We make moulded plastic parts for pet brands, and one of them wants a small indoor camera that turns and nods on a fixed base, so people at work can find the cat, talk to it and hear it. We'd build the whole thing, 100,000 a year. It has to send full-HD video over Wi-Fi and see in a dark room without lighting it up. It should turn through at least 300 degrees at 15 degrees a second, and look 40 degrees down and 20 up at 10 degrees a second. Owners don't trust software, so they must be able to blind it by hand and see at a glance that it's blind.

It lives on shelves. Keep the base under 105 mm across, the whole thing under 120 mm high in any pose, and everything that moves within 80 mm of the centre line. Stay under 320 g. A sideways push of 0.3 N at the top, say a tail brushing past, mustn't tip it in any pose. It should survive a 500 mm fall and work from -20 to 45 °C. Power is the 5 V, 2 A adapter we already buy, and the camera may draw 5 W. The cord ends in a USB type C plug with a grip 11 x 6 mm and 16 mm long. It also has to fit the brand's wall plate: three lugs 120 degrees apart, each 13 degrees long, stems from 18.6 to 20.9 mm from the centre, heads reaching out to 22.8 mm, locked by a 30-degree turn.

Two limits on our side. Our tool room won't build a mould with more than two side slides. The assembly line has screwdrivers but no soldering stations, so boards come in populated and nothing gets soldered after that.

**Design reasoning**

**What has to turn, and about where**

The head needs a lens, a sensor, a processor, a radio, lamps, a microphone and a speaker. I put these in a round puck 69 mm across, with a main board of 54 x 27 mm upright inside. With its neck it comes to about 68 g. Two axes carry it: pan about the vertical, tilt about a level line.

For tilt I compare a yoke with a neck. A yoke holds the head at its middle, so its weight needs no torque. But a 19 mm long motor in one arm and a plain second arm widen the head from 69 mm to about 100 mm, and one of them blocks the side, where I want a privacy cover to slide. A neck from below leaves the sides free. Its price is weight to lift and a wider sweep.

The neck's axis lies 35 mm above the table, inside a cone-shaped housing whose shoulder is nearly an arc about that axis. The head can then follow the shoulder with about 1 mm of clearance. The neck swings 45 degrees down and 25 up. At full tilt the head's rim reaches 69 mm from the centre line. The highest point of the swing is 107 mm.

**The pan joint**

The base is a low dish with its seam 16 mm up, which leaves 13 mm inside. A small geared stepper is 19 mm long, so standing it in the dish lifts the seam to at least 24 mm and the whole camera to about 115 mm. That would just fit. The wiring decides against it: the control sits in the head, so five motor wires, or three control lines and a second driver board, would have to come back down through the pan joint beside the four supply wires. I stand the motor on the turntable with its shaft down. Its 18-tooth pinion walks round a fixed 54-tooth wheel, and only the supply crosses the joint.

The turntable's hollow spindle runs in the wheel's 18.2 mm bore, and the wires go up the middle. A slip ring isn't needed: the joint stops at 177.5 degrees each way, and a slack loop takes up the twist. A lug on the turntable meets a stop on the deck, and the motor runs against it at power-up and counts its steps from there, so there is no encoder.

The weight rests on an acetal ring about 50 mm across. Some 185 g turns, and at full tilt the head moves its centre of mass 68 x 35 / 185 = 13 mm off axis, well inside the ring, so the turntable doesn't lift. Drag is about 1.8 N x 0.2 x 25 mm = 0.009 N m. At 20 degrees a second the motor and 3:1 gearing give 0.031 N m, and 0.088 at the start of a move.

**Lifting the head**

At 45 degrees the head needs 0.068 x 9.81 x 0.050 x sin 45 = 0.024 N m. A wave washer adds 0.006 of drag, so that the head doesn't flop through the gear backlash. The same stepper straight on the axle gives about 0.030 N m at 15 degrees a second, which leaves no margin. A pinion on a sector of a 45-tooth wheel, 2.5:1, gives 0.047 at that speed and 0.073 at the start. The gear train holds the head without current. A 4 mm steel pin in two acetal bushes carries the neck.

The neck is 13.5 mm thick, in a slot 15 mm wide. A drum moulded on the neck, 15.6 mm wide, closes the slot at every angle.

**Keeping it upright**

The feet reach 22.8 mm from the centre at the nearest side. With the head fully down, the centre of mass moves 68 x 35 / 276 = 8.6 mm, which leaves 14.2 mm. The push that tips it is 2.7 N x 14.2 / 104 = 0.37 N. The deck inside the dish decides this. It takes about 10 cm³, near 70 g in zinc. In ABS the camera would lose almost 60 g and tip at 0.24 N, so the deck is a zinc die casting. It also gives the pan stop and the screws a stiff seat.

**Blinding it by hand**

Parking the head with the lens hidden would leave the motor, and so the software, in charge. A loose cap gets lost. I run a curved cover in grooves behind the rims of the head's cap and bowl. It slides 67 degrees by a small finger rib, and a foam pad holds it where it is left. Shut, it hides the lens and both lamps.

The window behind it is polycarbonate dyed to pass infrared, because two 850 nm lamps shine through it. The cover is PC-ABS filled with carbon black, which stops infrared as well as light.

**Heat and wires in the head**

The head draws about 2 W for long periods with its lamps on. A soft pad takes the processor's heat to an aluminium spreader, and two more pads pass it to an aluminium liner stuck inside the cap, so the whole cap gives it off. I estimate 75 °C at the main board in air of 45 °C; that needs a test.

A seven-wire loom passes beside the tilt hub and up a 9 x 3.4 mm way in the neck, which lets its 8 x 2.8 mm plug through. Forks hold the leads on both sides of each joint. Every lead plugs into its board, as the line can't solder; motors, speaker and lens holder have to come with their leads on.

**Making and assembling it**

At 100,000 a year hard moulds suit all the housings. The shells are ABS, 1.6 to 2 mm thick. The bearings, the pan wheel and the tilt sector are acetal, the pinions PA6. No mould has more than two slides. Feet and foam pieces are die cut; spreader and liner are pressed from sheet. Motors, lens and holder, speaker, microphone, aerial, washer, pin and screws are bought.

Assembly starts with the turntable: bushes, pan motor and motor board, then the neck from above, the axle by hand, and the tilt motor. The pin is shut in between the two motors. The cone goes over the neck and is screwed from below. Next come the deck with its wheel, ring and inlet board, and the retainer. The supply lead is plugged in on the open underside, so the dish goes on without a wire. The feet hide its screws. The head is built up from its bowl, and the cap snaps on last. For service the cap is prised off.

**Check against the brief**

- Base under 105 mm: met, 92 mm. Height under 120 mm: met, 107 mm at the worst tilt. Sweep within 80 mm: met, 69 mm.
- Mass under 320 g: met, 276 g.
- Pan: met, 355 degrees at 20 degrees a second. Tilt: met, 45 down and 25 up at 15.
- Tipping at 0.3 N: met, 0.37 N in the worst pose.
- Power: 2 W in the head and 5 V x 0.19 A for one motor make 3 W lasting. Short peaks with both motors running would pass 5 W: 2.8 W for the boards, 0.4 for the lamps and 1.9 for the motors make 5.1 W, before any sound. So the control runs one motor at a time, and none while the speaker sounds. With one motor the peak is 2.8 + 0.4 + 0.95 = 4.15 W, which leaves 0.85 W for the converters' losses, still to be added; the peaks that remain, those with sound too, are to be tested.
- Full-HD video, Wi-Fi, night view and two-way sound: provided for; picture, range and sound to be tested, the sound also with the cover shut, as it then lies over the microphone's hole.
- Blinding by hand: met, as no lens shows with the cover shut. Seen at a glance: not shown, as cover, window and lens are all black. The cover needs a light mark, which isn't in the model yet, and a trial with owners.
- Cord and wall plate: met on size, with a port of 13 x 7 mm and slots from 18.5 to 21 mm out, 23 at their 16-degree entries; the feel of the plate's click is to be tested. On a wall the pan axis lies level. The tilt then needs 0.033 + 0.006 of its 0.047 N m. The pan lifts up to 0.024 besides its friction, which must be worked out against its 0.048 at 15 degrees a second; it may have to turn slower there than 20.
- Two slides at most, no soldering on the line: met; the turntable takes two for its cheeks, the window two for its front and side holes.
- -20 to 45 °C: to be tested, with the main board, at an estimated 75 °C, as the hot spot.
- 500 mm fall: not met in one case by my sum, the others to be tested. The fall carries 0.276 x 9.81 x 0.5 = 1.35 J, which averages 680 N if it stops in 2 mm. The neck's section, less the wire way, has a modulus of about 210 mm³, so at 45 MPa it bears 45 x 210 / 34.5 = 274 N on the head's rim. A fall square onto the rim on a hard floor may break it. The blow can peak at twice the 680 N, five times what the neck bears, so the neck must be moulded in a plastic of some 225 MPa, heavily filled with glass fibre. Its drum and fits, and the bowl's socket, the screws and the tilt bearings that then take the blow, have to be worked out anew and the fall tested.

I haven't put the change to the neck or the cover's light mark into the model that follows. Both hold up the model's release.

design.py (build123d, millimetres) builds the pieces and their assembly, and ends with product, the parts list, where each made piece names the folder of its shop programs. Its other words: bodies: what moves as one, the first standing still; joins: how the copies of a body hold; joints: a tree, each at 0 in the pose drawn; holds_by: the pair that keeps a setting, or hand, or load; flexible: thin and springy; stops: copies that meet at the end of a range; couples: gears, screws, belts and cables; cables: drawn only; order: each copy with the way it comes from, and how far; show: about six seconds of the product at work; yearly: how many are made in a year; spec: the ratings, loads, sizes and flows of such a product; drives: what moves each axis; tools: tool points with their payload. Part 1 of 3:

FILE: design.py
"""Pan-tilt pet camera: a cone pans on a low dish, a neck tilts in the cone and carries the head, a cover slides over the lens."""

import math

from build123d import *


# Azimuths are counted from the front (-y) toward +x. Head pieces are built about the head's centre;
# those that face forward lie with their own z toward the front, counted from the head's axis.

# ---- general
WALL, HEAD_WALL, BLEND, LEAD_IN = 2, 1.6, 0.5, 0.4
DRAFT, SLIM_DRAFT, PIN_DRAFT = 1, 0.55, 0.6  # bosses and ribs; tall smooth walls; core pins
RUN, SLIP, PRESS, TIGHT = 0.2, 0.1, 0.04, 0.09  # on the diameter: running fit, pilot, interference on metal and between mouldings
SCREW_D, SCREW_L, LONG_SCREW_L, SCREW_HEAD_D, SCREW_HEAD_H = 2, 6, 8, 3.8, 1.66  # thread-forming pan head screws
PILOT_D, ZINC_PILOT_D, CLEAR_D, BOARD_HOLE_D, BOSS_D, SINK_D, TIP_ROOM = 1.6, 1.75, 2.4, 2.2, 4.4, 4.4, 0.6
FORK_T, FORK_PRONG, FORK_DEEP, SUPPLY_D, LOOM_D = 1.2, 1.4, 2.4, 1.5, 2  # wedge slots that hold the leads and the chassis

# ---- dish
BODY_R, SEAM_Z, SEAM_GAP = 46, 16, 0.5
FLOOR_Z, DISH_BLEND = 1, 9
DISH_FLANK = [(36.6, FLOOR_Z), (43.6, 9), (45.7, 13.4)]
FOOT_R, FOOT_D, FOOT_T, FOOT_ANGLES = 28.5, 9, 1.5, (45, 130, 230, 315)  # the feet hide the dish screws
DISH_SEAT_Z, DECK_SEAT_Z, HAT_D, HAT_LIP = 3.3, 4.8, 7.4, 0.6
LOCK_R, LOCK_SLOT, LOCK_ENTRY, LOCK_TURN, LOCK_ENTRY_ARC, LOCK_ANGLES = 18.5, 2.5, 4.5, 30, 16, (-20, 100, 220)  # slots for the twist-lock plate
CLICK_T, CLICK_SLIT, CLICK_BUMP, CLICK_TIP_ARC = 1.7, 1.2, 0.5, 3  # a tongue beside each slot clicks in behind the plate's lug, 0.3 N m in all
CHANNEL_W, CHANNEL_R, CHANNEL_DEEP = 6, 22, 0.5  # the supply lead lies in this, 0.9 below the turning retainer
PORT_Z, PORT_Y, PORT_W, PORT_H, PORT_WALL = 10.3, 40.5, 13, 7, 1.2  # room for the grip of a USB type C plug
SOCKET_W, SOCKET_H, SOCKET_L, SOCKET_MOUTH_Y = 8.94, 3.2, 6.8, 40.1  # USB type C receptacle
PLUG_W, PLUG_H, PLUG_L, PLUG_GRIP, PLUG_RELIEF, CORD_D = 8.25, 2.4, 6.65, (11, 6, 16), 6, 3  # USB type C plug
INLET_T, INLET_R, INLET_ARC, INLET_SCREW_R, INLET_SCREW_ANGLE = 1, (30.4, 39.4), 39, 33.6, 33  # the inlet board is screwed to the deck
INLET_BOSS_Z, INLET_ARM, PLUG_NOTCH = 4.2, (3, 7, 1.2), (7.5, 25.8)  # width and inner radius of the room for the supply lead's plug
INLET_Z = PORT_Z - SOCKET_H / 2 - INLET_T

# ---- gears
MODULE, PINION_TEETH, WHEEL_TEETH, SECTOR_TEETH, BACKLASH = 0.5, 18, 54, 45, 0.14
PAN_CENTRES = MODULE * (PINION_TEETH + WHEEL_TEETH) / 2
TILT_CENTRES = MODULE * (PINION_TEETH + SECTOR_TEETH) / 2 + 0.05  # the head's weight takes up the bearing's play toward the pinion
PINION_WAY_D = MODULE * (PINION_TEETH + 2) + 0.6

# ---- geared stepper 24BYJ48
CAN_D, CAN_H, SHAFT_OFFSET = 24, 19, 7
EAR_PITCH, EAR_W, EAR_T, EAR_HOLE = 31, 6, 0.8, 2.4
SHAFT_BOSS_D, SHAFT_BOSS_H, SHAFT_D, SHAFT_L, FLATS, FLATS_L = 9, 1.5, 5, 9, 3, 5.5
LEAD_BOX_W, LEAD_BOX_OUT, LEAD_BOX_H = 12.5, 14.5, 14.5
PEG_D = 1.6  # four pegs between can and ears locate each motor
MOTOR_TORQUE, DRIVER_EFFICIENCY, MESH_EFFICIENCY = 0.034, 0.96, 0.9  # N m at the shaft on 5 V; the MOSFET array leaves the coils 4.8 V
HALF_STEPS, START_RATE, TOP_RATE = 4096, 100, 1000  # a turn; each move ramps up from the rate of full torque, which falls evenly to none at the top rate
PAN_SPEED, TILT_SPEED = 20, 15  # degrees a second, at 680 and 430 half steps a second

# ---- pan joint
PAN_HALF_RANGE = 177.5
DECK_Z, DECK_T, DECK_R, DECK_RIM_T, DECK_RIM_Z, DECK_BAY = 6.7, 1.8, 38.4, 2.5, 11.5, (29.8, 42)
THRUST_R, THRUST_T, THRUST_WALL, THRUST_SKIRT = (23.7, 26.9), 1.2, (23.9, 25.5), 0.8
SPINDLE_D, SPINDLE_WALL, SPINDLE_END_Z, WIRE_HOLE_D = 18, 1.8, 8.3, 6  # the supply lead's plug, 5 x 2.8, passes the hole
WHEEL_FACE, WHEEL_HUB_D, WHEEL_KEY = 4, 21, (3, 12.3)
RETAINER_R, RETAINER_T, RETAINER_SCREW_R, END_PLAY = 14.5, 1.2, 5.9, 0.35
STOP_R, STOP_Z, LUG_TIP, LUG_GROWTH = (27.6, 32.6), (10.9, 12.5), 2.2, 0.9  # where lug and stop overlap; degrees at the lug's tip, and more for each mm
TABLE_Z, TABLE_STEP_R, FLANGE_Z, FLANGE_T, FLANGE_R = 12.8, 35.5, 15.4, 1.8, 43.2
CONE_SCREW_R, CONE_SCREW_ANGLES, CONE_SEAT_Z, CONE_PILOT_Z = 39.2, (60, 180, 300), 18.8, 28.4  # cored up to the wall, against sink
PAN_SHAFT_ANGLE, PAN_MOTOR_TURN, PAN_MOTOR_Z = 280, 25, 18.4
DRIVER_Z, DRIVER_T, DRIVER_R, DRIVER_HALF_W, DRIVER_BACK_Y, DRIVER_NOTCH = 19.2, 1.2, 39.5, 29, -15, (18, 6.5)
DRIVER_SCREWS = [(-24.5, -19), (24.5, -19)]

# ---- cone
CONE_TOP_Z, SHOULDER_BLEND, RIM_BLEND = 63, 15, 2
CONE_FLANK = [(45.95, 17), (35.2, 39.4), (14.9, CONE_TOP_Z)]
SLOT_W, SLOT_END_Z, SLOT_CORNER, SLOT_PLAY = 15, 50.5, 4, 0.35

# ---- tilt joint
TILT_Z, TILT_DOWN, TILT_UP = 35, 45, 25
NECK_D = 13.5
NECK_TOP_Z, NECK_KEYS, NECK_KEY = 68.7, ((-1, 2), (1, 3)), (1.1, 2.2)  # it stands 2.7 deep in the bowl, on two unlike keys (side, width; depth, height)
NECK_SCREW_D, NECK_SCREW_L, NECK_SCREW_Y, NECK_PILOT_D, NECK_CLEAR_D = 2.5, 10, 4.2, 2, 2.8
SHOE_R, SHOE_ANGLE, DRUM_R, DRUM_ANGLE, DRUM_T, DRUM_W = 26.2, 32, 24.7, 88, 1.8, 15.6
HOLLOW_ANGLE, NECK_WAY = 27.5, (9, 3.4, 0.5)  # the loom's plug, 8 x 2.8, passes the way
WEB_X, HUB_D, STUB_D, STUB_FLAT, STUB_GRIP_X = (-1.6, 0.4), 10.4, 7.6, 3.1, 2.9
GUSSET_T, GUSSET_X, GUSSET_Z, SECTOR_TAIL = 1.6, 7.3, (4.7, 9.5, 14), (9, 6.6)  # the sector's tail lies between the gussets
AXLE_D, AXLE_L, GLIDE = 4, 16, 0.12  # the axle and both bushes slide in by hand, with this play
CHEEK_X, CHEEK_R, CHEEK_FOOT, MOTOR_GAP_Y = (5.4, 8.4), 5.2, 13, (-3.6, 12.6)
BUSH_D, BUSH_FLAT, BUSH_L, BUSH_FLANGE_D, BUSH_FLANGE_T = 6.8, 3, 2.95, 10, 0.9
WASHER_OD, WASHER_ID, WASHER_T, WASHER_H, WASHER_ROOM = 9.8, 7, 0.08, 0.65, 0.25  # free height, low enough to spring back from flat, and the room behind the left bush's flange that squeezes it
TILT_SHAFT_ANGLE, SECTOR_SPAN, SECTOR_HUB_D = 25, (-5, 9), 11  # the pinion lies behind the plumb line; first and last tooth
BUSH_SEAT_X = CHEEK_X[0] - 0.05
HUB_END_X = BUSH_SEAT_X - BUSH_FLANGE_T

# ---- head
HEAD_Z, HEAD_R = 84.7, 34.5
BAND, RIM, CROWN, CROWN_KNEE = 12.4, 13.7, 19.3, (17, 18.5)  # heights from the head's centre
KEEL, KEEL_KNEE = 18.8, (17, 18.3)  # the bowl is a little flatter in the middle, to pass the cone's shoulder by 1 mm
LIP_R, TRACK, LAND, SEAT, RIB_R, RIB_TOP = 33.6, 13.3, 12.7, 13.9, 29.3, 12.5  # grooves behind the rims, and the land between them
TONGUE_T, EASE = 0.9, 0.2  # the window's edges in their grooves; chamfers on all tongues and grooves
WINDOW_R, WINDOW_ARC = 32.3, (-38, 115)
WINDOW_TAB_ARC, WINDOW_SCREW, WALL_SCREW, TAB_D = (118, 128), (25.3, 123), (-8, 23.5), 5.6  # window (radius, azimuth) and wall (x, y) are screwed to the bowl
WALL_R, WALL_OPENING = 32.5, (-33.2, 110.2)
WALL_DRAFT = 0.7  # wall and window lean in a little toward the cap
COVER_R, COVER_TONGUE_R, COVER_ARC, COVER_TRAVEL = (32.65, 34.3), 33.55, (-33, 43), 67
GATE_NOTCH = (4, 0.4)  # keeps the gate's stub off the cover's track
GRIP_ANGLE, GRIP_Z, GRIP_L, GRIP_R, GRIP_H = 34.5, -0.5, 6, 0.9, 0.45
DRAG_ANGLE, DRAG, DRAG_SINK, DRAG_Z = 38.5, (3, 12, 1.5), 0.6, -3  # foam pad that presses the cover against the rims
KEY_W, KEY_H, WALL_KEY_ANGLE = 3, 0.8, 200
LENS_Z, LENS_RING_D, LENS_OPENING_D = 2.4, 16, 10
LAMP_Z, LAMP_D, MIC_Z, MIC_HOLE_D = -7.6, 1.2, -11.4, 1.5
RESET_Y, RESET_Z, RESET_D = -8.3, -8.8, 1.4
FUNNEL_X, FUNNEL_D, FUNNEL_W = (27.2, 28.9), (1.3, 3), 4.6  # leads the reset pin from its hole to the switch
GRILLE_SLOTS, GRILLE_W, GRILLE_PITCH = (15, 17, 17, 15), 1, 2.1
SPEAKER_D, SPEAKER_H, SPEAKER_OPEN, SPEAKER_Y, SPEAKER_RING = 20, 4, 18.6, 30, 0.9
PAD_Z, PAD_D, SPOKE_Z, SPOKE_T, SPOKES = -13.8, 17, -14.1, 1.3, 12  # the bowl's socket for the neck, with its ribs
HOOK_W, HOOK_T, HOOK_BARB, HOOK_CATCH_Z, HOOK_RAMP, HOOK_NOSE = 4, 1.3, 0.65, 1, 0.25, 2.9  # hidden snaps of the cap
FRONT_CATCH, REAR_CATCH, CATCH_W, CATCH_T, CATCH_TOP = (21.5, -17), (16, 19.5), 8.6, 1.4, 4
CHASSIS_Z, CHASSIS_SIZE, CHASSIS_SCREW, CHASSIS_SEAT, CHASSIS_FORK_X = (13, 14.5), (50, 26), (18.6, 17.2), -10.8, 7
MAIN_SIZE, MAIN_T, MAIN_Z, MAIN_POST, MAIN_NOTCH = (54, 27), 1.2, 7.6, (14, 10), (6, 2.1)  # the notch passes over a neck screw
LIGHT_SIZE, LIGHT_T, LIGHT_Z, LIGHT_POST, LIGHT_REST, LIGHT_DROP = (32, 26.5), 1, 24, (12, 9), (-6, -11), 0.7
INFRARED_X = 13.6  # a lamp on each side of the lens; both shine past the lens ring and the wall by over 40 degrees
CHIP_AT, CHIP, PAD_T, SPREADER_GAP, SPREADER, DOWEL_D = (0, -5.6), (9, 9, 0.9), 2, 2.5, (35, 27, 1), 4
SPREADER_TOP, SPREADER_FLANGE, SPREADER_CORNER, SPREADER_ARCH = 15.5, 12, 2, (14, 3.3)  # its flange lies under the cap; the loom passes the arch
LINER_R, LINER_T, LINER_FILM, LINER_PAD_AT = 27, 0.5, 0.03, (4.7, 3)  # the liner takes the heat from two pads on that flange and gives it to the whole cap
HOLDER_BASE, HOLDER_SCREW_PITCH, HOLDER_TUBE_D, HOLDER_END_Z = (16, 16, 5), 20, 14, 22.4  # M12 lens holder
LENS_D, LENS_SPAN = 12, (14.8, 29)  # M12 x 0.5 lens
RING_BACK_Z, RING_FLANGE_D, RING_BORE_D, PANE_D, PANE_T, PANE_Z = 26.1, 17.6, 13.8, 13.6, 1, 31.4
OPENING_Z, OPENING_FLARE = 29.4, 45  # the ring's opening lies close before the lens, behind the pane, and widens with the field of view
PANE_FLAT = 6.4  # a flat on the pane's lower edge leaves room for the gate's stub
FOAM_D, FOAM_T = (11.8, 17.8), 3
PIPE_D, PIPE_BACK_Z, MIC_D, MIC_H, BOOT_D, BOOT_NOSE_D, BOOT_SQUEEZE = 2, 25.4, 4, 1.7, 5.4, 3.9, 0.5
AERIAL_ARC, AERIAL_H, AERIAL_T = (-125, -75), 10, 0.25

# ---- sockets of the leads (JST SH, keyed), each in its board's coordinates
SOCKET_HIGH, SOCKET_SIDE, SOCKET_DEEP = 2.5, 1.5, 2  # where the wires end in an upright one; their height and end in one that lies
WIRE_D, WIRE_PITCH = 0.6, 1  # 30 AWG
INLET_SOCKET = (33.6, 198)  # radius and azimuth, under the board
SUPPLY_SOCKET, LOOM_SOCKET, PAN_SOCKET, TILT_SOCKET = (-15.5, -18.3), (-12.5, -24.8), (-21.5, -26), (15.3, -18.3)  # motor board
HEAD_SOCKET, SPEAKER_SOCKET, AERIAL_SOCKET, FILTER_SOCKET = (23, -5), (23, 7.5), (-21.5, 9.5), (21, -2.6)  # main board
LIGHT_SOCKETS = [(-21, -5.5), (-12.6, -3)]  # main board, light board

# ---- where forks hold the leads, on both sides of each joint
DECK_FORK = (17.5, 3.5, 1.55)  # radius, height and depth; the dish's floor shuts it
SUPPLY_FORK, LOOM_FORK, HEAD_FORK = (-22.5, -11.6, 32.5), (-11.6, -11.3, 31), (7.5, 13, 75)


# ---- helpers
def polar(r, azimuth):
    return (r * math.sin(math.radians(azimuth)), -r * math.cos(math.radians(azimuth)))


def lean(height, angle=SLIM_DRAFT):
    return abs(height) * math.tan(math.radians(angle))


def facing(azimuth):
    """The upright plane through the axis at that azimuth: x is the radius, y the height."""
    return Plane(origin=(0, 0, 0), x_dir=(*polar(1, azimuth), 0), z_dir=(*polar(1, azimuth - 90), 0))


def outline(points, plane=Plane.XZ):
    """A polygon; a third number rounds that corner."""
    with BuildSketch(plane) as sketch:
        with BuildLine():
            Polyline(*[point[:2] for point in points], close=True)
        make_face()
        for x, y, radius in (point for point in points if len(point) == 3):
            fillet(sketch.vertices().sort_by_distance((x, y))[0], radius)
    return sketch.sketch


def fan(r0, r1, a0, a1, z=0):
    """Part of an annulus between two azimuths."""
    with BuildSketch(Plane.XY.offset(z)) as sketch:
        with BuildLine():
            for r in (r0, r1):
                ThreePointArc(polar(r, a0), polar(r, (a0 + a1) / 2), polar(r, a1))
            for a in (a0, a1):
                Line(polar(r0, a), polar(r1, a))
        make_face()
    return sketch.sketch


def post(places, root, end, d, draft=DRAFT, mode=Mode.ADD, plane=Plane.XY):
    """Round bosses along z, d across at their free end and wider at the root."""
    radii = (d / 2 + lean(end - root, draft), d / 2)[:: 1 if end > root else -1]
    with Locations(*[plane.location * Pos(*at, (root + end) / 2) for at in places]):
        Cone(*radii, abs(end - root), mode=mode) if draft else Cylinder(d / 2, abs(end - root), mode=mode)


def hole(places, z0, z1, d, plane=Plane.XY):
    post(places, z0, z1, d, 0, Mode.SUBTRACT, plane)


def pilot(places, mouth, end, plane=Plane.XY, mode=Mode.SUBTRACT, d=PILOT_D):
    """Drafted holes for the thread-forming screws, at their size half way down."""
    post(places, mouth, end, d - lean(end - mouth, PIN_DRAFT), PIN_DRAFT, mode, plane)


def rib(at, root, end, size, turn=0, draft=DRAFT, mode=Mode.ADD):
    """A drafted block along z, of that size at its free end."""
    grow, ends = 2 * lean(end - root, draft), []
    for z, more in ((root, grow), (end, 0)):
        with BuildSketch(Plane.XY.offset(z)) as section:
            with Locations(at):
                Rectangle(size[0] + more, size[1] + more, rotation=turn)
        ends.append(section.sketch)
    loft(ends, ruled=True, mode=mode)


def fork(at, root, held, gap, turn=0, prong=FORK_PRONG, deep=FORK_DEEP, draft=SLIM_DRAFT):
    """A lug along z with a wedge slot, which holds something gap wide at the height held."""
    floor = held - math.copysign(gap / 2 + 0.1, held - root)
    mouth = floor + math.copysign(deep, held - root)
    rib(at, root, mouth, (gap + 2 * prong, FORK_T), turn, draft)
    rib(at, mouth, floor, (gap, 2 * FORK_T), turn, 5, Mode.SUBTRACT)


def inside(face, inset, z0, z1):
    """The half section that lies inset within a skin, from the axis outward and between two heights."""
    with BuildSketch() as half:
        add(Face(face.outer_wire().offset_2d(-inset, Kind.INTERSECTION)) if inset else face)
        with Locations((0, z0)):
            Rectangle(2 * BODY_R, z1 - z0, align=(Align.MIN, Align.MIN), mode=Mode.INTERSECT)
    with BuildSketch(Plane.XZ) as sketch:
        with BuildLine():
            for edge in half.edges():  # arcs whose circle would cross the axis are turned as splines
                wide = edge.geom_type == GeomType.CIRCLE and edge.radius > abs(edge.arc_center.X)
                Spline(*[edge @ (k / 6) for k in range(7)], tangents=(edge % 0, edge % 1)) if wide else add(edge)
        make_face()
    return sketch.sketch


def trim(section, z0, z1):
    """Takes away all that stands outside a turned section, between two heights."""
    with BuildSketch(Plane.XZ) as beyond:
        with Locations((0, z0)):
            Rectangle(2 * BODY_R, z1 - z0, align=(Align.MIN, Align.MIN))
        add(Plane.XZ.to_local_coords(section), mode=Mode.SUBTRACT)
    revolve(beyond.sketch, Axis.Z, mode=Mode.SUBTRACT)


def gear(teeth, span=None, hub_r=0):
    """Involute teeth, 20 degrees, with round roots and a tooth on +x; span gives the first and last tooth of a sector."""
    pitch_r, step = MODULE * teeth / 2, 360 / teeth
    base_r, foot_r, root_r, tip_r = pitch_r * math.cos(math.radians(20)), pitch_r - 0.9 * MODULE, pitch_r - 1.35 * MODULE, pitch_r + MODULE
    involute = lambda r: math.degrees(math.tan(a := math.acos(min(base_r / r, 1))) - a)
    half = lambda r: math.degrees((math.pi * MODULE - BACKLASH) / 4 / pitch_r) + involute(pitch_r) - involute(r)
    at = lambda r, a: (r * math.cos(math.radians(a)), r * math.sin(math.radians(a)))
    flank_r = max(base_r, foot_r)
    numbers = range(span[0], span[1] + 1) if span else range(teeth)
    with BuildSketch() as sketch:
        with BuildLine():
            for k in numbers:
                for side in (-1, 1):
                    ThreePointArc(*[at(r, k * step + side * half(r)) for r in (flank_r, pitch_r, tip_r)])
                Line(at(tip_r, k * step - half(tip_r)), at(tip_r, k * step + half(tip_r)))
                if not span or k < span[1]:
                    ThreePointArc(at(flank_r, k * step + half(flank_r)), at(root_r, (k + 0.5) * step), at(flank_r, (k + 1) * step - half(flank_r)))
            if span:
                first, last = span[0] * step - half(flank_r), span[1] * step + half(flank_r)
                Line(at(flank_r, first), at(hub_r, first - 55))
                ThreePointArc(at(hub_r, first - 55), at(hub_r, (first + last) / 2 + 180), at(hub_r, last + 55))
                Line(at(hub_r, last + 55), at(flank_r, last))
        make_face()
    return sketch.sketch


# ---- places worked out from the sizes
FEET = [polar(FOOT_R, a) for a in FOOT_ANGLES]
INLET_SCREWS = [polar(INLET_SCREW_R, 180 + side * INLET_SCREW_ANGLE) for side in (-1, 1)]
CONE_SCREWS = [polar(CONE_SCREW_R, a) for a in CONE_SCREW_ANGLES]
RETAINER_SCREWS = [(side * RETAINER_SCREW_R, 0) for side in (-1, 1)]
NECK_SCREWS = [(0, side * NECK_SCREW_Y) for side in (-1, 1)]
CHASSIS_SCREWS = [(side * CHASSIS_SCREW[0], -CHASSIS_SCREW[1]) for side in (-1, 1)]
BAND_SCREWS = [polar(*WINDOW_SCREW), WALL_SCREW]
MAIN_SCREWS = [(side * MAIN_POST[0], side * MAIN_POST[1]) for side in (-1, 1)]
SPREADER_SCREWS = [(-x, y) for x, y in MAIN_SCREWS]
LIGHT_SCREWS = [(-side * LIGHT_POST[0], side * LIGHT_POST[1]) for side in (-1, 1)]
LIGHT_RESTS = [LIGHT_POST, LIGHT_REST]
HOLDER_SCREWS = [(side * HOLDER_SCREW_PITCH / 2, LENS_Z) for side in (-1, 1)]
EARS = [(side * EAR_PITCH / 2, -SHAFT_OFFSET) for side in (-1, 1)]
FRONT_HOLES = [(LENS_Z, LENS_RING_D + RUN), (LAMP_Z, LAMP_D), (MIC_Z, MIC_HOLE_D)]
TABLE_TOP, DECK_TOP, MAIN_BACK = TABLE_Z + WALL, DECK_Z + DECK_T, MAIN_Z - MAIN_T
RETAINER_Z, TAB_TOP, SPREADER_BACK = DECK_Z - END_PLAY - RETAINER_T, CHASSIS_SEAT + HEAD_WALL, MAIN_BACK - SPREADER_GAP - SPREADER[2]
NECK_PILOT_Z = HEAD_Z + PAD_Z - NECK_SCREW_L - TIP_ROOM
AXLE_PLANE = Plane(Pos(0, 0, TILT_Z) * Plane.YZ.location)
PAN_SHAFT = polar(PAN_CENTRES, PAN_SHAFT_ANGLE)
TILT_SHAFT = (polar(TILT_CENTRES, TILT_SHAFT_ANGLE)[0], TILT_Z + polar(TILT_CENTRES, TILT_SHAFT_ANGLE)[1])
PAN_MOTOR = Pos(*PAN_SHAFT, PAN_MOTOR_Z) * Rot(0, 0, PAN_MOTOR_TURN) * Rot(180, 0, 0)
TILT_MOTOR = Plane.YZ.location * Pos(*TILT_SHAFT, CHEEK_X[1]) * Rot(0, 0, TILT_SHAFT_ANGLE) * Rot(180, 0, 0)
PAN_EARS = [tuple((PAN_MOTOR * Pos(*at)).position)[:2] for at in EARS]
TILT_EARS = [tuple((TILT_MOTOR * Pos(*at)).position)[1:] for at in EARS]
PEG_Y = (EAR_W + PEG_D + SLIP) / 2
PEGS = [(i * math.sqrt(((CAN_D + PEG_D + SLIP) / 2) ** 2 - PEG_Y**2), j * PEG_Y - SHAFT_OFFSET) for i in (-1, 1) for j in (-1, 1)]
PAN_PEGS = [tuple((PAN_MOTOR * Pos(*at)).position)[:2] for at in PEGS]
TILT_PEGS = [tuple((TILT_MOTOR * Pos(*at)).position)[1:] for at in PEGS]
lug_arc = lambda z: LUG_TIP + LUG_GROWTH * (z - STOP_Z[0])
stop_arc = lambda z: 360 - 2 * PAN_HALF_RANGE - lug_arc(z)
window_r = lambda z: WINDOW_R - lean(z + TRACK, WALL_DRAFT)
wall_r = lambda z: WALL_R - lean(z + TRACK)


# ---- base
def dish_section(inset=0, top=SEAM_Z - SEAM_GAP / 2):
    rim = SEAM_Z - SEAM_GAP / 2
    with BuildSketch() as skin:
        with BuildLine():
            ThreePointArc(*DISH_FLANK)
            Polyline(DISH_FLANK[-1], (BODY_R, rim), (BODY_R + 1, rim + 8), (-5, rim + 8), (-5, FLOOR_Z), DISH_FLANK[0])
        make_face()
        fillet(skin.vertices().sort_by_distance(DISH_FLANK[0])[0], DISH_BLEND)
    return inside(skin.face(), inset, 0, top)


def port_section(y, more=0):
    with BuildSketch(Plane.XZ.offset(-y)) as port:
        with Locations((0, PORT_Z)):
            RectangleRounded(PORT_W + 2 * more, PORT_H + 2 * more, 2.5 + more)
    return port.sketch


def make_dish():
    floor_top = FLOOR_Z + WALL
    with BuildPart() as dish:
        # bosses and the port's housing, trimmed inside the skin
        post(FEET, floor_top - 1, DECK_SEAT_Z + HAT_LIP, HAT_D)
        rib((0, PORT_Y - PORT_WALL + 4), floor_top, PORT_Z + PORT_H / 2 + PORT_WALL - 0.1, (PORT_W + 2 * PORT_WALL, 7.8), draft=SLIM_DRAFT)
        trim(dish_section(WALL / 2), 0, SEAM_Z - 0.5)
        revolve(dish_section() - dish_section(WALL, SEAM_Z), Axis.Z)
        fillet(dish.edges().filter_by_position(Axis.Z, floor_top, floor_top).filter_by(lambda edge: edge.is_closed and edge.length < 4 * HAT_D), BLEND)
        # foot recesses, screw wells and the deck's pilots
        hole(FEET, 0, FOOT_T, FOOT_D + 0.4)
        hole(FEET, 0, DISH_SEAT_Z, SINK_D)
        hole(FEET, 0, DECK_SEAT_Z, CLEAR_D)
        hole(FEET, DECK_SEAT_Z, DECK_Z, BOSS_D + 3 * SLIP)
        # room for the tips of the inlet board's screws, and for the supply lead
        hole(INLET_SCREWS, INLET_Z + INLET_T - SCREW_L - TIP_ROOM, INLET_Z, CLEAR_D)
        with BuildSketch(Plane.XY.offset(floor_top)):
            with Locations(polar(CHANNEL_R / 2, INLET_SOCKET[1])):
                SlotCenterToCenter(CHANNEL_R, CHANNEL_W, rotation=INLET_SOCKET[1] + 90)
        extrude(amount=-CHANNEL_DEEP, taper=30, mode=Mode.SUBTRACT)
        # port; its back is slotted from above, so that the dish comes up round the socket
        loft([port_section(PORT_Y), port_section(BODY_R + 1, 0.1)], ruled=True, mode=Mode.SUBTRACT)
        half, sill = SOCKET_W / 2 + 0.35, PORT_Z - SOCKET_H / 2 - 0.3
        slot = [(-half - 0.6, SEAM_Z), (-half, sill, 1), (half, sill, 1), (half + 0.6, SEAM_Z)]
        extrude(outline(slot, Plane.XZ.offset(-PORT_Y - SLIP)), 2 * PORT_WALL, dir=(0, -1, 0), mode=Mode.SUBTRACT)
        # twist-lock slots, each with its click tongue
        slit_r, slit_arc, flank_arc = LOCK_R - CLICK_T - CLICK_SLIT, math.degrees(CLICK_SLIT / LOCK_R), math.degrees(CLICK_BUMP / LOCK_R)
        for start in LOCK_ANGLES:
            extrude(fan(LOCK_R, LOCK_R + LOCK_SLOT, start, start + LOCK_ENTRY_ARC + LOCK_TURN), floor_top + 1, dir=(0, 0, 1), mode=Mode.SUBTRACT)
            extrude(fan(LOCK_R, LOCK_R + LOCK_ENTRY, start, start + LOCK_ENTRY_ARC), floor_top + 1, dir=(0, 0, 1), mode=Mode.SUBTRACT)
            click = start + LOCK_TURN
            extrude(fan(slit_r, LOCK_R - CLICK_T, start, click + CLICK_TIP_ARC), floor_top + 1, dir=(0, 0, 1), mode=Mode.SUBTRACT)
            extrude(fan(slit_r, LOCK_R + LOCK_SLOT / 2, click + CLICK_TIP_ARC, click + CLICK_TIP_ARC + slit_arc), floor_top + 1, dir=(0, 0, 1), mode=Mode.SUBTRACT)
            bump = [polar(LOCK_R + rise * CLICK_BUMP, click + along * flank_arc) for rise, along in ((-0.4, -1.7), (1, -0.3), (1, 0.3), (-0.4, 1.7))]
            extrude(outline(bump, Plane.XY.offset(FLOOR_Z)), WALL, dir=(0, 0, 1))
    return dish.part


def make_foot():
    with BuildPart() as foot:
        with BuildSketch():
            Circle(FOOT_D / 2)
        extrude(amount=FOOT_T)
    return foot.part


def wheel_hub(z, more=0):
    with BuildSketch(Plane.XY.offset(z)) as hub:
        Circle((WHEEL_HUB_D + more) / 2)
        with PolarLocations(WHEEL_KEY[1] - 1.5, 3):
            Rectangle(3 + more, WHEEL_KEY[0] + more)
    return hub.sketch


def stop_tooth(azimuth, root, tip, arc):
    """Lug and stop share the few degrees that the pan leaves; each is widest at its root."""
    loft([fan(STOP_R[0] - more, STOP_R[1] + more, azimuth - arc(z) / 2, azimuth + arc(z) / 2, z) for z, more in ((root, lean(tip - root, 2)), (tip, 0))], ruled=True)


def make_deck():
    wall_top = TABLE_Z - THRUST_T
    with BuildPart() as deck:
        # plate, seat of the thrust ring, and the rim that stiffens the dish
        revolve(outline([(0, DECK_Z), (DECK_R, DECK_Z), (DECK_R - 0.15, DECK_RIM_Z), (DECK_R - 2.3, DECK_RIM_Z), (DECK_R - 2.4, DECK_Z + DECK_RIM_T, BLEND),
                         (THRUST_WALL[1] + 0.06, DECK_Z + DECK_RIM_T, BLEND), (THRUST_WALL[1], wall_top), (THRUST_WALL[0], wall_top), (THRUST_WALL[0] - 0.08, DECK_TOP, BLEND),
                         (0, DECK_TOP)]), Axis.Z)
        rib((0, 0.6 - DECK_R), DECK_Z, DECK_Z + DECK_T, (7, 1.2))  # land where the gate is trimmed
        # bay for the inlet board, with the way in for its plug, two lugs for its screws and the fork for its lead
        loft([fan(DECK_BAY[0] - more, BODY_R, 180 - DECK_BAY[1] - 2 * more, 180 + DECK_BAY[1] + 2 * more, z) for z, more in ((DECK_Z, 0), (DECK_RIM_Z, 0.15))], ruled=True, mode=Mode.SUBTRACT)
        rib(polar(PLUG_NOTCH[1] + 3, INLET_SOCKET[1]), DECK_RIM_Z, DECK_Z, (PLUG_NOTCH[0], 6), INLET_SOCKET[1], 2, Mode.SUBTRACT)
        for boss_end, arm_end in ((INLET_Z, INLET_Z), (INLET_BOSS_Z, DECK_Z - INLET_ARM[2])):
            post(INLET_SCREWS, DECK_Z, boss_end, BOSS_D + 0.2 - 2 * lean(boss_end - DECK_Z, DRAFT))
            for a in (180 - INLET_SCREW_ANGLE, 180 + INLET_SCREW_ANGLE):
                rib(polar(INLET_SCREW_R - INLET_ARM[1] / 2, a), DECK_Z, arm_end, [size - 2 * lean(arm_end - DECK_Z, DRAFT) for size in INLET_ARM[:2]], a)
        pilot(INLET_SCREWS, INLET_Z, INLET_BOSS_Z, d=ZINC_PILOT_D)
        fork(polar(DECK_FORK[0], INLET_SOCKET[1]), DECK_Z + 0.5, DECK_FORK[1], SUPPLY_D, INLET_SOCKET[1], deep=DECK_FORK[2], draft=DRAFT)
        # bosses for the dish screws
        post(FEET, DECK_TOP, DECK_SEAT_Z, BOSS_D)
        post(FEET, DECK_TOP, STOP_Z[0] - 0.3, BOSS_D)
        for a in FOOT_ANGLES:
            rib(polar(THRUST_WALL[1] + 0.6, a), DECK_TOP, STOP_Z[0] - 0.3, (3, 2.2), a)
        pilot(FEET, DECK_SEAT_Z, DISH_SEAT_Z + SCREW_L + TIP_ROOM, d=ZINC_PILOT_D)
        stop_tooth(0, DECK_TOP, STOP_Z[1], stop_arc)  # pan stop, at the front
        extrude(wheel_hub(DECK_Z, RUN), DECK_T, mode=Mode.SUBTRACT)  # the pan wheel lies keyed in here, shut in by the turntable
    return deck.part


def make_pan_wheel():
    with BuildPart() as wheel:
        extrude(gear(WHEEL_TEETH), WHEEL_FACE, dir=(0, 0, 1))
        extrude(wheel_hub(0), -DECK_T + 0.2)
        hole([(0, 0)], -DECK_T, WHEEL_FACE, SPINDLE_D + RUN)  # the pan journal
        chamfer(wheel.edges().filter_by(GeomType.CIRCLE).filter_by(lambda e: e.is_closed), 0.3)
    return wheel.part


def make_thrust_ring():
    skirt_r = THRUST_WALL[1] + RUN
    with BuildPart() as ring:
        revolve(outline([(THRUST_R[0], 0), (skirt_r, 0), (skirt_r, -THRUST_SKIRT), (THRUST_R[1], -THRUST_SKIRT), (THRUST_R[1], THRUST_T), (THRUST_R[0], THRUST_T)]), Axis.Z)
    return ring.part


def make_retainer():
    """The lead meets only smooth, rounded acetal: the screw heads lie sunk in wells."""
    top, hub_r, way_r = SPINDLE_END_Z - RETAINER_Z, SPINDLE_D / 2 - 0.15, WIRE_HOLE_D / 2
    with BuildPart() as retainer:
        revolve(outline([(way_r, 0, 0.7), (RETAINER_R, 0, 0.3), (RETAINER_R, RETAINER_T), (hub_r, RETAINER_T, BLEND), (hub_r, top - 0.3), (hub_r - 0.3, top), (way_r, top, 0.3)]), Axis.Z)
        hole(RETAINER_SCREWS, 0, top - RETAINER_T, SCREW_HEAD_D + 0.3)
        hole(RETAINER_SCREWS, 0, top, CLEAR_D)
        for a in (0, 180):  # cored from above
            extrude(fan(way_r + RETAINER_T, hub_r - RETAINER_T, a - 55, a + 55, RETAINER_T), top, dir=(0, 0, 1), mode=Mode.SUBTRACT)
    return retainer.part


def make_inlet_board():
    with BuildPart() as board:
        with BuildSketch() as plan:
            add(fan(*INLET_R, 180 - INLET_ARC, 180 + INLET_ARC))
            fillet(plan.vertices(), 1)
            with Locations((0, PORT_Y - PORT_WALL - 0.3)):
                Rectangle(30, 5, align=(Align.CENTER, Align.MIN), mode=Mode.SUBTRACT)
        extrude(amount=INLET_T, dir=(0, 0, 1))
        hole(INLET_SCREWS, 0, INLET_T, BOARD_HOLE_D)
    return board.part


def make_usb_socket():
    """Mouth on z = 0, toward +z."""
    with BuildPart() as socket:
        with BuildSketch():
            RectangleRounded(SOCKET_W, SOCKET_H, 1.2)
        extrude(amount=-SOCKET_L)
        with BuildSketch():
            RectangleRounded(PLUG_W, PLUG_H - PRESS, 1.15)  # the shell's springs grip the plug
        extrude(amount=-6.3, mode=Mode.SUBTRACT)
        with Locations((0, 0, -4.1)):
            Box(6.6, 0.7, 4.5)  # tongue
    return socket.part


def make_usb_plug():
    """The grip's front lies on z = 0 and the cord leaves toward +z."""
    with BuildPart() as plug:
        with BuildSketch():
            RectangleRounded(*PLUG_GRIP[:2], 2.4)
        extrude(amount=PLUG_GRIP[2])
        fillet(plug.edges().group_by(Axis.Z)[-1], 1)
        post([(0, 0)], PLUG_GRIP[2], PLUG_GRIP[2] + PLUG_RELIEF, CORD_D + 0.8, draft=4)
        with BuildSketch():
            RectangleRounded(PLUG_W, PLUG_H, 1.15)
        extrude(amount=-PLUG_L)
        with Locations((0, 0, -PLUG_L)):
            Box(6.75, 0.9, 11, mode=Mode.SUBTRACT)
    return plug.part


# ---- drives
def make_stepper():
    with BuildPart() as motor:
        post([(0, -SHAFT_OFFSET)], 0, -CAN_H, CAN_D, 0)
        fillet(motor.edges().group_by(Axis.Z)[0], 0.8)
        with BuildSketch():
            with Locations((0, -SHAFT_OFFSET)):
                SlotCenterToCenter(EAR_PITCH, EAR_W)
        extrude(amount=-EAR_T)
        post([(0, 0)], 0, SHAFT_BOSS_H, SHAFT_BOSS_D, 0)
        hole(EARS, -EAR_T, 0, EAR_HOLE)
        hole([(0, 0)], -5, SHAFT_BOSS_H, SHAFT_D + 0.1)
    return motor.part


def make_stepper_lead_box():
    with BuildPart() as box:
        with BuildSketch(Plane.XY.offset(-1)):
            with Locations((0, -SHAFT_OFFSET)):
                RectangleRounded(LEAD_BOX_W, LEAD_BOX_OUT, 1, align=(Align.CENTER, Align.MAX))
                Circle(CAN_D / 2, mode=Mode.SUBTRACT)
        extrude(amount=-LEAD_BOX_H)
    return box.part


def shaft_section(z, more=0):
    with BuildSketch(Plane.XY.offset(z)) as section:
        Circle((SHAFT_D + more) / 2)
        Rectangle(2 * SHAFT_D, FLATS + more, mode=Mode.INTERSECT)
    return section.sketch


def make_stepper_shaft():
    with BuildPart() as shaft:
        post([(0, 0)], -4.9, SHAFT_L - FLATS_L, SHAFT_D, 0)
        extrude(shaft_section(SHAFT_L - FLATS_L), FLATS_L)
        chamfer(shaft.edges().group_by(Axis.Z)[-1], 0.3)
    return shaft.part


def make_pinion():
    with BuildPart() as pinion:
        extrude(gear(PINION_TEETH), FLATS_L, dir=(0, 0, 1))
        extrude(shaft_section(0, -PRESS), FLATS_L, mode=Mode.SUBTRACT)
    return pinion.part


def stub_section(plane, more=0, turn=0):
    with BuildSketch(plane) as section:
        Circle((STUB_D + more) / 2)
        with Locations(Rot(0, 0, turn) * Pos(-STUB_FLAT - more / 2, 0)):
            Rectangle(STUB_D, STUB_D, align=(Align.MAX, Align.CENTER), mode=Mode.SUBTRACT)
    return section.sketch


def make_tilt_sector():
    face = HUB_END_X - WEB_X[1] - RUN  # the neck's stub bears on the bush, not the sector
    with BuildPart() as sector:
        with BuildSketch():
            add(gear(SECTOR_TEETH, SECTOR_SPAN, SECTOR_HUB_D / 2))
            RectangleRounded(*SECTOR_TAIL, 1, align=(Align.MAX, Align.CENTER))
        extrude(amount=face, dir=(0, 0, 1))
        extrude(stub_section(Plane.XY, -TIGHT), face, mode=Mode.SUBTRACT)
    return sector.part


def bush_section(plane, more=0):
    """The shank, with the flat that keeps it from turning."""
    with BuildSketch(plane) as section:
        Circle((BUSH_D + more) / 2)
        with Locations((0, BUSH_FLAT + more / 2)):
            Rectangle(2 * BUSH_D, BUSH_D, align=(Align.CENTER, Align.MIN), mode=Mode.SUBTRACT)
    return section.sketch


def make_trunnion_bush():
    """The neck, coming from above, rides over the flange's chamfer and pushes the left bush back against the wave washer."""
    with BuildPart() as bush:
        extrude(bush_section(Plane.XY), BUSH_L)
        chamfer(bush.edges().group_by(Axis.Z)[-1], 0.3)
        post([(0, 0)], 0, -BUSH_FLANGE_T, BUSH_FLANGE_D, 0)
        chamfer(bush.edges().group_by(Axis.Z)[0], LEAD_IN)
        hole([(0, 0)], -BUSH_FLANGE_T, BUSH_L, AXLE_D + GLIDE)
        chamfer(bush.edges().filter_by(GeomType.CIRCLE).filter_by(lambda edge: edge.radius < AXLE_D / 2 + GLIDE), 0.3)
    return bush.part


def make_axle():
    with BuildPart() as axle:
        post([(0, 0)], 0, AXLE_L, AXLE_D, 0)
        chamfer(axle.edges().filter_by(GeomType.CIRCLE), 0.3)
    return axle.part


def make_wave_washer():
    wave, turns = (WASHER_H - WASHER_T) / 2, [math.radians(10 * k) for k in range(36)]
    rims = [Edge.make_spline([(d / 2 * math.cos(a), d / 2 * math.sin(a), wave + wave * math.cos(3 * a)) for a in turns], periodic=True) for d in (WASHER_ID, WASHER_OD)]
    with BuildPart() as washer:
        extrude(Face.make_surface_from_curves(*rims), amount=WASHER_T, dir=(0, 0, 1))
    return washer.part


def make_screw(length=SCREW_L, d=SCREW_D):
    r, size = d / 2, d / SCREW_D
    head_r, head_h = size * SCREW_HEAD_D / 2, size * SCREW_HEAD_H
    with BuildPart() as screw:
        revolve(outline([(0, -length), (0.1 * d, -length), (r, 0.8 * d - length), (r, 0), (head_r, 0), (head_r, 0.48 * d), (0.65 * d, head_h), (0, head_h)]), Axis.Z)
        for turn in (0, 90):  # cross recess
            with Locations(Pos(0, 0, head_h) * Rot(0, 0, turn)):
                Box(d, 0.45, 0.85 * d, mode=Mode.SUBTRACT)
    return screw.part


# ---- turntable and cone
def table_section(inset=0):
    """Plate, step and flange; with an inset, the line that runs that far above their underside."""
    step_r = TABLE_STEP_R - inset
    return [(0, TABLE_Z + inset), (step_r - 0.1, TABLE_Z + inset), (step_r, FLANGE_Z + inset, BLEND), (FLANGE_R, FLANGE_Z + inset)]


def drum_lip(tilt):
    """Where the drum's outer corner lies (y, z) when it meets its stop."""
    y, z = polar(DRUM_R, 180 - DRUM_ANGLE - tilt)
    return y, TILT_Z + z


def cheek(points, rounds, side):
    """An upright bearing plate: the hull of its foot and its eyes, drafted except where the motor seats."""
    with BuildSketch(Plane.YZ.offset(side * CHEEK_X[1])) as plate:
        add(outline(points, Plane.XY))
        for at, r in rounds:
            with Locations(at):
                Circle(r)
    with BuildPart() as part:
        extrude(plate.sketch, CHEEK_X[1], dir=(-side, 0, 0))
        inner = lambda z: side * (CHEEK_X[0] + lean(z) - lean(TILT_Z))
        extrude(outline([(-side, 0), (inner(0), 0), (inner(2 * TILT_Z), 2 * TILT_Z), (-side, 2 * TILT_Z)]), BODY_R, both=True, mode=Mode.SUBTRACT)
        if side < 0:
            outer = lambda z: lean(z) - lean(TABLE_Z) - CHEEK_X[1]
            extrude(outline([(-BODY_R, 0), (outer(0), 0), (outer(2 * TILT_Z), 2 * TILT_Z), (-BODY_R, 2 * TILT_Z)]), BODY_R, both=True, mode=Mode.SUBTRACT)
    return part.part


def make_turntable():
    foot, flange_top = TABLE_TOP - 0.5, FLANGE_Z + FLANGE_T
    (low_y, low_z), (high_y, high_z), eye = *TILT_EARS, BOSS_D / 2 + 0.4
    with BuildPart() as table:
        revolve(outline([*table_section(), (FLANGE_R, flange_top), (TABLE_STEP_R - 1.7, flange_top), (TABLE_STEP_R - 1.8, TABLE_TOP, BLEND), (0, TABLE_TOP)]), Axis.Z)
        # hollow spindle with the retainer's bosses
        post([(0, 0)], TABLE_Z, SPINDLE_END_Z, SPINDLE_D - SLIP, PIN_DRAFT)
        chamfer(table.edges().group_by(Axis.Z)[0], 0.3)
        fillet(table.edges().filter_by_position(Axis.Z, TABLE_Z, TABLE_Z).sort_by(SortBy.LENGTH)[0], BLEND)
        post([(0, 0)], SPINDLE_END_Z, TABLE_Z, SPINDLE_D - 2 * SPINDLE_WALL, mode=Mode.SUBTRACT)
        post(RETAINER_SCREWS, TABLE_Z, SPINDLE_END_Z, BOSS_D)
        pilot(RETAINER_SCREWS, SPINDLE_END_Z, SPINDLE_END_Z - RETAINER_T + SCREW_L + TIP_ROOM)
        hole([(0, 0)], TABLE_Z, TABLE_TOP, WIRE_HOLE_D)
        fillet(table.edges().filter_by_position(Axis.Z, TABLE_TOP, TABLE_TOP).sort_by(SortBy.LENGTH)[0], BLEND)
        stop_tooth(180, TABLE_Z + 0.5, STOP_Z[0], lug_arc)  # pan lug, at the back
        # seats of the cone
        post(CONE_SCREWS, FLANGE_Z + 0.5, CONE_SEAT_Z + HAT_LIP, HAT_D - 0.6)
        hole(CONE_SCREWS, CONE_SEAT_Z, CONE_SEAT_Z + HAT_LIP, BOSS_D + 3 * SLIP)
        hole(CONE_SCREWS, FLANGE_Z, flange_top, SINK_D)
        hole(CONE_SCREWS, FLANGE_Z, CONE_SEAT_Z, CLEAR_D)
        # bosses of the pan motor and the motor board
        post(PAN_EARS, FLANGE_Z + 0.5, TABLE_Z, BOSS_D)
        post(PAN_EARS, TABLE_TOP - 0.1, PAN_MOTOR_Z, BOSS_D + 0.2)
        post(DRIVER_SCREWS, foot, DRIVER_Z, BOSS_D)
        pilot(PAN_EARS, PAN_MOTOR_Z, TABLE_Z)
        pilot(DRIVER_SCREWS, DRIVER_Z, DRIVER_Z + DRIVER_T - SCREW_L - TIP_ROOM)
        hole([PAN_SHAFT], TABLE_Z, TABLE_TOP, PINION_WAY_D)
        rib((0, 4 - DRIVER_R), FLANGE_Z + 1, DRIVER_Z, (8, 1.2))  # rest under the board's front
        # cheeks; the right one carries the tilt motor
        pivot = ((0, TILT_Z), CHEEK_R)
        add(cheek([(-CHEEK_FOOT, foot), (CHEEK_R + 0.3, foot), (CHEEK_R - 0.02, TILT_Z), (0.1 - CHEEK_R, TILT_Z + 0.9), (0.3 - CHEEK_FOOT, TILT_Z - 2)], [pivot], -1))
        add(cheek([(low_y - eye - 0.2, foot), (high_y + eye + 0.3, foot), (high_y + eye, high_z), (high_y + 0.5, high_z + eye - 0.1), (1, TILT_Z + CHEEK_R - 0.15),
                   (0.6 - CHEEK_R, TILT_Z + 2.3), (low_y - eye, low_z + 1)], [pivot, (TILT_EARS[1], eye - 0.02)], 1))
        for y, z in TILT_EARS:
            rib((CHEEK_X[0] - 0.9, y), foot, z + BOSS_D / 2, (3, BOSS_D - 0.4), draft=SLIM_DRAFT)
        fillet(table.edges().filter_by_position(Axis.Z, TABLE_TOP - 0.01, TABLE_TOP + 0.01).filter_by(GeomType.LINE).filter_by_position(Axis.X, -BODY_R, CHEEK_X[0] + 0.5), BLEND)
        extrude(bush_section(AXLE_PLANE, GLIDE), CHEEK_X[1], both=True, mode=Mode.SUBTRACT)
        hole([TILT_SHAFT], 0, CHEEK_X[1], PINION_WAY_D, Plane.YZ)
        hole(TILT_EARS, 0, CHEEK_X[1], PILOT_D, Plane.YZ)
        with Locations((TABLE_STEP_R - 6, MOTOR_GAP_Y[0], TABLE_TOP)):  # the tilt motor slides in through the flange
            Box(BODY_R, MOTOR_GAP_Y[1] - MOTOR_GAP_Y[0], 2 * WALL, align=Align.MIN, mode=Mode.SUBTRACT)
        # pegs for both motors; a keeper before the tilt pinion, as the deck lies before the pan pinion
        post(PAN_PEGS, foot, PAN_MOTOR_Z + EAR_T, PEG_D)
        post(TILT_PEGS, CHEEK_X[1] - 0.5, CHEEK_X[1] + EAR_T, PEG_D, plane=Plane.YZ)
        for y, z in TILT_PEGS:  # plinths fill the pegs' shadow below the slide
            rib((CHEEK_X[1], y), foot, z - 0.55 if z < low_z else flange_top + 0.2, (2 * EAR_T, PEG_D + 0.1))
        rib((CHEEK_X[1] - SHAFT_L - 1.3, TILT_SHAFT[0]), foot, TILT_SHAFT[1] - 1, (1.6, 5))
        # forks for the leads; the loom's also braces the left cheek, and a rib ties the two
        fork(SUPPLY_FORK[:2], foot, SUPPLY_FORK[2], SUPPLY_D, 90)
        fork(LOOM_FORK[:2], foot, LOOM_FORK[2], LOOM_D, prong=3)
        rib(((SUPPLY_FORK[0] + LOOM_FORK[0]) / 2, LOOM_FORK[1]), foot, LOOM_FORK[2] - 3, (LOOM_FORK[0] - SUPPLY_FORK[0], FORK_T - 0.2), draft=SLIM_DRAFT)
        # tilt stops
        for side, tilt in ((-1, TILT_DOWN), (1, TILT_UP)):
            y, z = drum_lip(tilt)
            for size in ((2, 4), (9, 1.6)):
                rib((0, side * y), foot, z - 0.02, size)
    return table.part


def cone_section(inset=0, bottom=SEAM_Z + SEAM_GAP / 2):
    rim = SEAM_Z + SEAM_GAP / 2
    with BuildSketch() as skin:
        with BuildLine():
            ThreePointArc(*CONE_FLANK)
            Polyline(CONE_FLANK[-1], (-5, CONE_TOP_Z), (-5, rim - 8), (BODY_R + 0.5, rim - 8), CONE_FLANK[0])
        make_face()
        fillet(skin.vertices().sort_by_distance(CONE_FLANK[-1])[0], SHOULDER_BLEND)
        fillet(skin.vertices().sort_by_distance(CONE_FLANK[0])[0], RIM_BLEND)
    return inside(skin.face(), inset, bottom, CONE_TOP_Z + 1)

def slot_body(more=0):
    """The room that the neck sweeps, with its ends along the neck at both stops."""
    sections = []
    for z, draft in ((TILT_Z + 8, -0.15), (CONE_TOP_Z + 2, 0.1)):
        front, back = ((NECK_D / 2 + SLOT_PLAY + more) / math.cos(math.radians(a)) + lean(z - TILT_Z, a) for a in (TILT_DOWN, TILT_UP))
        with BuildSketch(Plane.XY.offset(z)) as section:
            with Locations((0, (back - front) / 2)):
                RectangleRounded(SLOT_W + 2 * (more + draft), front + back, SLOT_CORNER + more)
        sections.append(section.sketch)
    with BuildPart() as slot:
        loft(sections, ruled=True)
    return slot.part


def make_cone():
    with BuildPart() as cone:
        # screw bosses with their ties and the slot's skirt, trimmed inside the skin
        post(CONE_SCREWS, TILT_Z, CONE_SEAT_Z, BOSS_D, SLIM_DRAFT)
        for a in CONE_SCREW_ANGLES:
            rib(polar(CONE_SCREW_R + 4, a), TILT_Z, CONE_SEAT_Z + HAT_LIP + 0.3, (1.1, 5), turn=a, draft=SLIM_DRAFT)
        add(slot_body(HEAD_WALL))
        trim(cone_section(WALL / 2), SEAM_Z + 1, HEAD_Z)
        revolve(cone_section() - cone_section(WALL, SEAM_Z - 1), Axis.Z)
        pilot(CONE_SCREWS, CONE_SEAT_Z, CONE_PILOT_Z)
        # the slot, the room for the drum, and the level lip at the slot's front
        add(slot_body(), mode=Mode.SUBTRACT)
        hole([(0, TILT_Z)], -SLOT_W / 2 - 2.5, SLOT_W / 2 + 2.5, 2 * SHOE_R + 1, Plane.YZ)
        with BuildSketch(Plane.XZ.offset(SHOE_R - 6)):
            with Locations((0, SLOT_END_Z)):
                RectangleRounded(SLOT_W - 0.4, 12, 2.6, align=(Align.CENTER, Align.MIN))
        extrude(amount=15, mode=Mode.SUBTRACT)
        # blend all round the slot's outer edge
        skin = revolve(cone_section(), Axis.Z, mode=Mode.PRIVATE).shell()
        near = cone.edges().filter_by_position(Axis.X, -SLOT_W / 2 - BLEND, SLOT_W / 2 + BLEND).filter_by_position(Axis.Z, SLOT_END_Z - BLEND, CONE_TOP_Z + BLEND)
        fillet(near.filter_by(lambda edge: skin.distance_to(edge @ 0.5) < 0.001), BLEND)
    return cone.part


def make_motor_board():
    with BuildPart() as board:
        with BuildSketch() as plan:
            Circle(DRIVER_R)
            with Locations((0, DRIVER_BACK_Y)):
                Rectangle(2 * DRIVER_HALF_W, DRIVER_R, align=(Align.CENTER, Align.MAX), mode=Mode.INTERSECT)
                Rectangle(*DRIVER_NOTCH, align=(Align.CENTER, Align.MAX), mode=Mode.SUBTRACT)  # the drum dips in here
            fillet(plan.vertices(), 1)
        extrude(amount=DRIVER_T)
        hole(DRIVER_SCREWS, 0, DRIVER_T, BOARD_HOLE_D)
    return board.part


def drum_section(x):
    """Shoe and drum across the tilt axis; they thin toward both sides, for draft."""
    arc, less = lambda r, a: polar(r, 180 - a), lean(x, DRAFT)
    turn = math.degrees(less / DRUM_R) * 1.1
    outer = (SHOE_R - less, DRUM_R - less, SHOE_ANGLE - turn)
    inner = (SHOE_R - DRUM_T + less, DRUM_R - DRUM_T + less, HOLLOW_ANGLE - turn)
    with BuildSketch(Plane.YZ.offset(x)) as section:
        with BuildLine():
            for shoe_r, drum_r, step in (outer, inner):
                ThreePointArc(arc(shoe_r, -step), arc(shoe_r, 0), arc(shoe_r, step))
                for side in (-1, 1):
                    Line(arc(shoe_r, side * step), arc(drum_r, side * step))
                    ThreePointArc(*[arc(drum_r, side * a) for a in (step, 60, DRUM_ANGLE - turn)])
            for side in (-1, 1):
                Line(*[arc(r, side * (DRUM_ANGLE - turn)) for r in (outer[1], inner[1])])
        make_face()
    return section.sketch


def wire_way():
    with BuildPart() as way:
        with BuildSketch(Plane.XY.offset(NECK_TOP_Z - TILT_Z)):
            RectangleRounded(*NECK_WAY)
        extrude(amount=SHOE_R - DRUM_T - 2 + TILT_Z - NECK_TOP_Z, taper=SLIM_DRAFT)
        with BuildSketch(Plane.XY.offset(NECK_TOP_Z - TILT_Z)):  # lead-in for the plug
            RectangleRounded(NECK_WAY[0] + LEAD_IN, NECK_WAY[1] + LEAD_IN, NECK_WAY[2] + LEAD_IN / 2)
        extrude(amount=-1, taper=15)
    return way.part


def gusset(points, y, thick):
    """A rib across the neck's web, drafted toward both sides."""
    half = lambda x: thick / 2 + lean(DRUM_W / 2 - abs(x))
    with BuildPart() as part:
        extrude(outline(points), NECK_D, both=True)
        plan = [(side * x, y + side * half(x)) for side in (-1, 1) for x in (-DRUM_W / 2, 0, DRUM_W / 2)]
        extrude(outline(plan, Plane.XY), SHOE_R, both=True, mode=Mode.INTERSECT)
    return part.part


def make_neck():
    """About the tilt axis, which is x."""
    top, room_r, hollow_r, hub_end = NECK_TOP_Z - TILT_Z, DRUM_R - DRUM_T, SHOE_R - DRUM_T, WASHER_ROOM - HUB_END_X
    with BuildPart() as neck:
        post([(0, 0)], hollow_r + 0.3, top, NECK_D, 0)
        chamfer(neck.edges().group_by(Axis.Z)[-1], 0.3)
        for side, wide in NECK_KEYS:
            rib((side * NECK_D / 2, 0), top, top - NECK_KEY[1] - SLIP, (2 * NECK_KEY[0] + SLIP, wide + SLIP), draft=0, mode=Mode.SUBTRACT)
        # shoe and drum, which close the slot
        loft([drum_section(x) for x in (-DRUM_W / 2, 0, DRUM_W / 2)], ruled=True)
        # web, hub and the stub for the sector
        with BuildSketch(Plane.YZ.offset(WEB_X[0])):
            add(fan(HUB_D / 2 - 1, room_r + 0.5, 180 - DRUM_ANGLE + 2, 180 + DRUM_ANGLE - 2))
            add(fan(HUB_D / 2 - 1, hollow_r + 0.5, 179 - HOLLOW_ANGLE, 181 + HOLLOW_ANGLE))
            Circle(SECTOR_HUB_D / 2)
        extrude(amount=WEB_X[1] - WEB_X[0], dir=(1, 0, 0))
        fillet([edge for x in WEB_X for edge in neck.edges().filter_by_position(Axis.X, x - 0.01, x + 0.01) if room_r - 0.1 < (edge @ 0.5).length < hollow_r + 0.2], BLEND)
        post([(0, 0)], WEB_X[0], hub_end + LEAD_IN, HUB_D, plane=Plane.YZ)
        post([(0, 0)], hub_end + LEAD_IN, hub_end, HUB_D - 2 * LEAD_IN, 45, plane=Plane.YZ)
        # gussets under both screws and a wedge over the hub; the left front stays free for the loom
        hub_x, sector_x = hub_end + LEAD_IN + 0.1, HUB_END_X - RUN
        right = [(0, GUSSET_Z[0]), (sector_x, GUSSET_Z[0] + 0.1), (sector_x, GUSSET_Z[1]), (GUSSET_X, hollow_r - 0.5), (GUSSET_X, hollow_r + 0.5)]
        add(gusset([*right, (-GUSSET_X, hollow_r + 0.5), (-GUSSET_X, hollow_r - 0.5), (hub_x, GUSSET_Z[1]), (0, GUSSET_Z[1] - 1)], NECK_SCREW_Y, GUSSET_T))
        add(gusset([*right, (0, hollow_r + 0.5)], -NECK_SCREW_Y, GUSSET_T))
        add(gusset([(0, 0), (0, GUSSET_Z[2]), (WEB_X[0], GUSSET_Z[2]), (hub_x, GUSSET_Z[1]), (hub_x, 0)], 0, 2 * NECK_SCREW_Y + GUSSET_T))
        extrude(stub_section(Plane.YZ, turn=-90), STUB_GRIP_X)
        extrude(stub_section(Plane.YZ.offset(STUB_GRIP_X), turn=-90), HUB_END_X - STUB_GRIP_X, taper=8)  # lead-in
        hole([(0, 0)], hub_end, HUB_END_X, AXLE_D + GLIDE, Plane.YZ)
        post([(0, 0)], HUB_END_X, HUB_END_X - 0.3, AXLE_D + GLIDE, 35, Mode.SUBTRACT, Plane.YZ)
        post([(0, 0)], hub_end, 0, AXLE_D + GLIDE, SLIM_DRAFT, Mode.SUBTRACT, Plane.YZ)  # the core's half of the bore is drafted
        # wire way and screw holes
        add(wire_way(), mode=Mode.SUBTRACT)
        with BuildSketch(Plane.YZ):
            with Locations((0, hollow_r - 4.2)):
                RectangleRounded(5, 7, 1.5)
        extrude(amount=3, both=True, mode=Mode.SUBTRACT)
        pilot(NECK_SCREWS, top, NECK_PILOT_Z - TILT_Z, d=NECK_PILOT_D)
    return neck.part


# ---- head
def dome_section(side, inset=0, edge=RIM - 3):
    """The crown from the axis to the rim, upward (1) or downward (-1), cut off at the height edge."""
    high, (knee_r, knee_z) = (CROWN, CROWN_KNEE) if side > 0 else (KEEL, KEEL_KNEE)
    with BuildSketch() as skin:
        with BuildLine():
            crown = ThreePointArc((-knee_r, side * knee_z), (0, side * high), (knee_r, side * knee_z))
            TangentArc(crown @ 1, (HEAD_R, side * RIM), tangent=crown % 1)
            Polyline((HEAD_R, side * RIM), (HEAD_R, -side * RIM), (-knee_r, -side * RIM), crown @ 0)
        make_face()
        if not inset:
            fillet(skin.vertices().sort_by_distance((HEAD_R, side * RIM))[0], BLEND)
    return inside(skin.face(), inset, *sorted((side * edge, side * (CROWN + 1))))
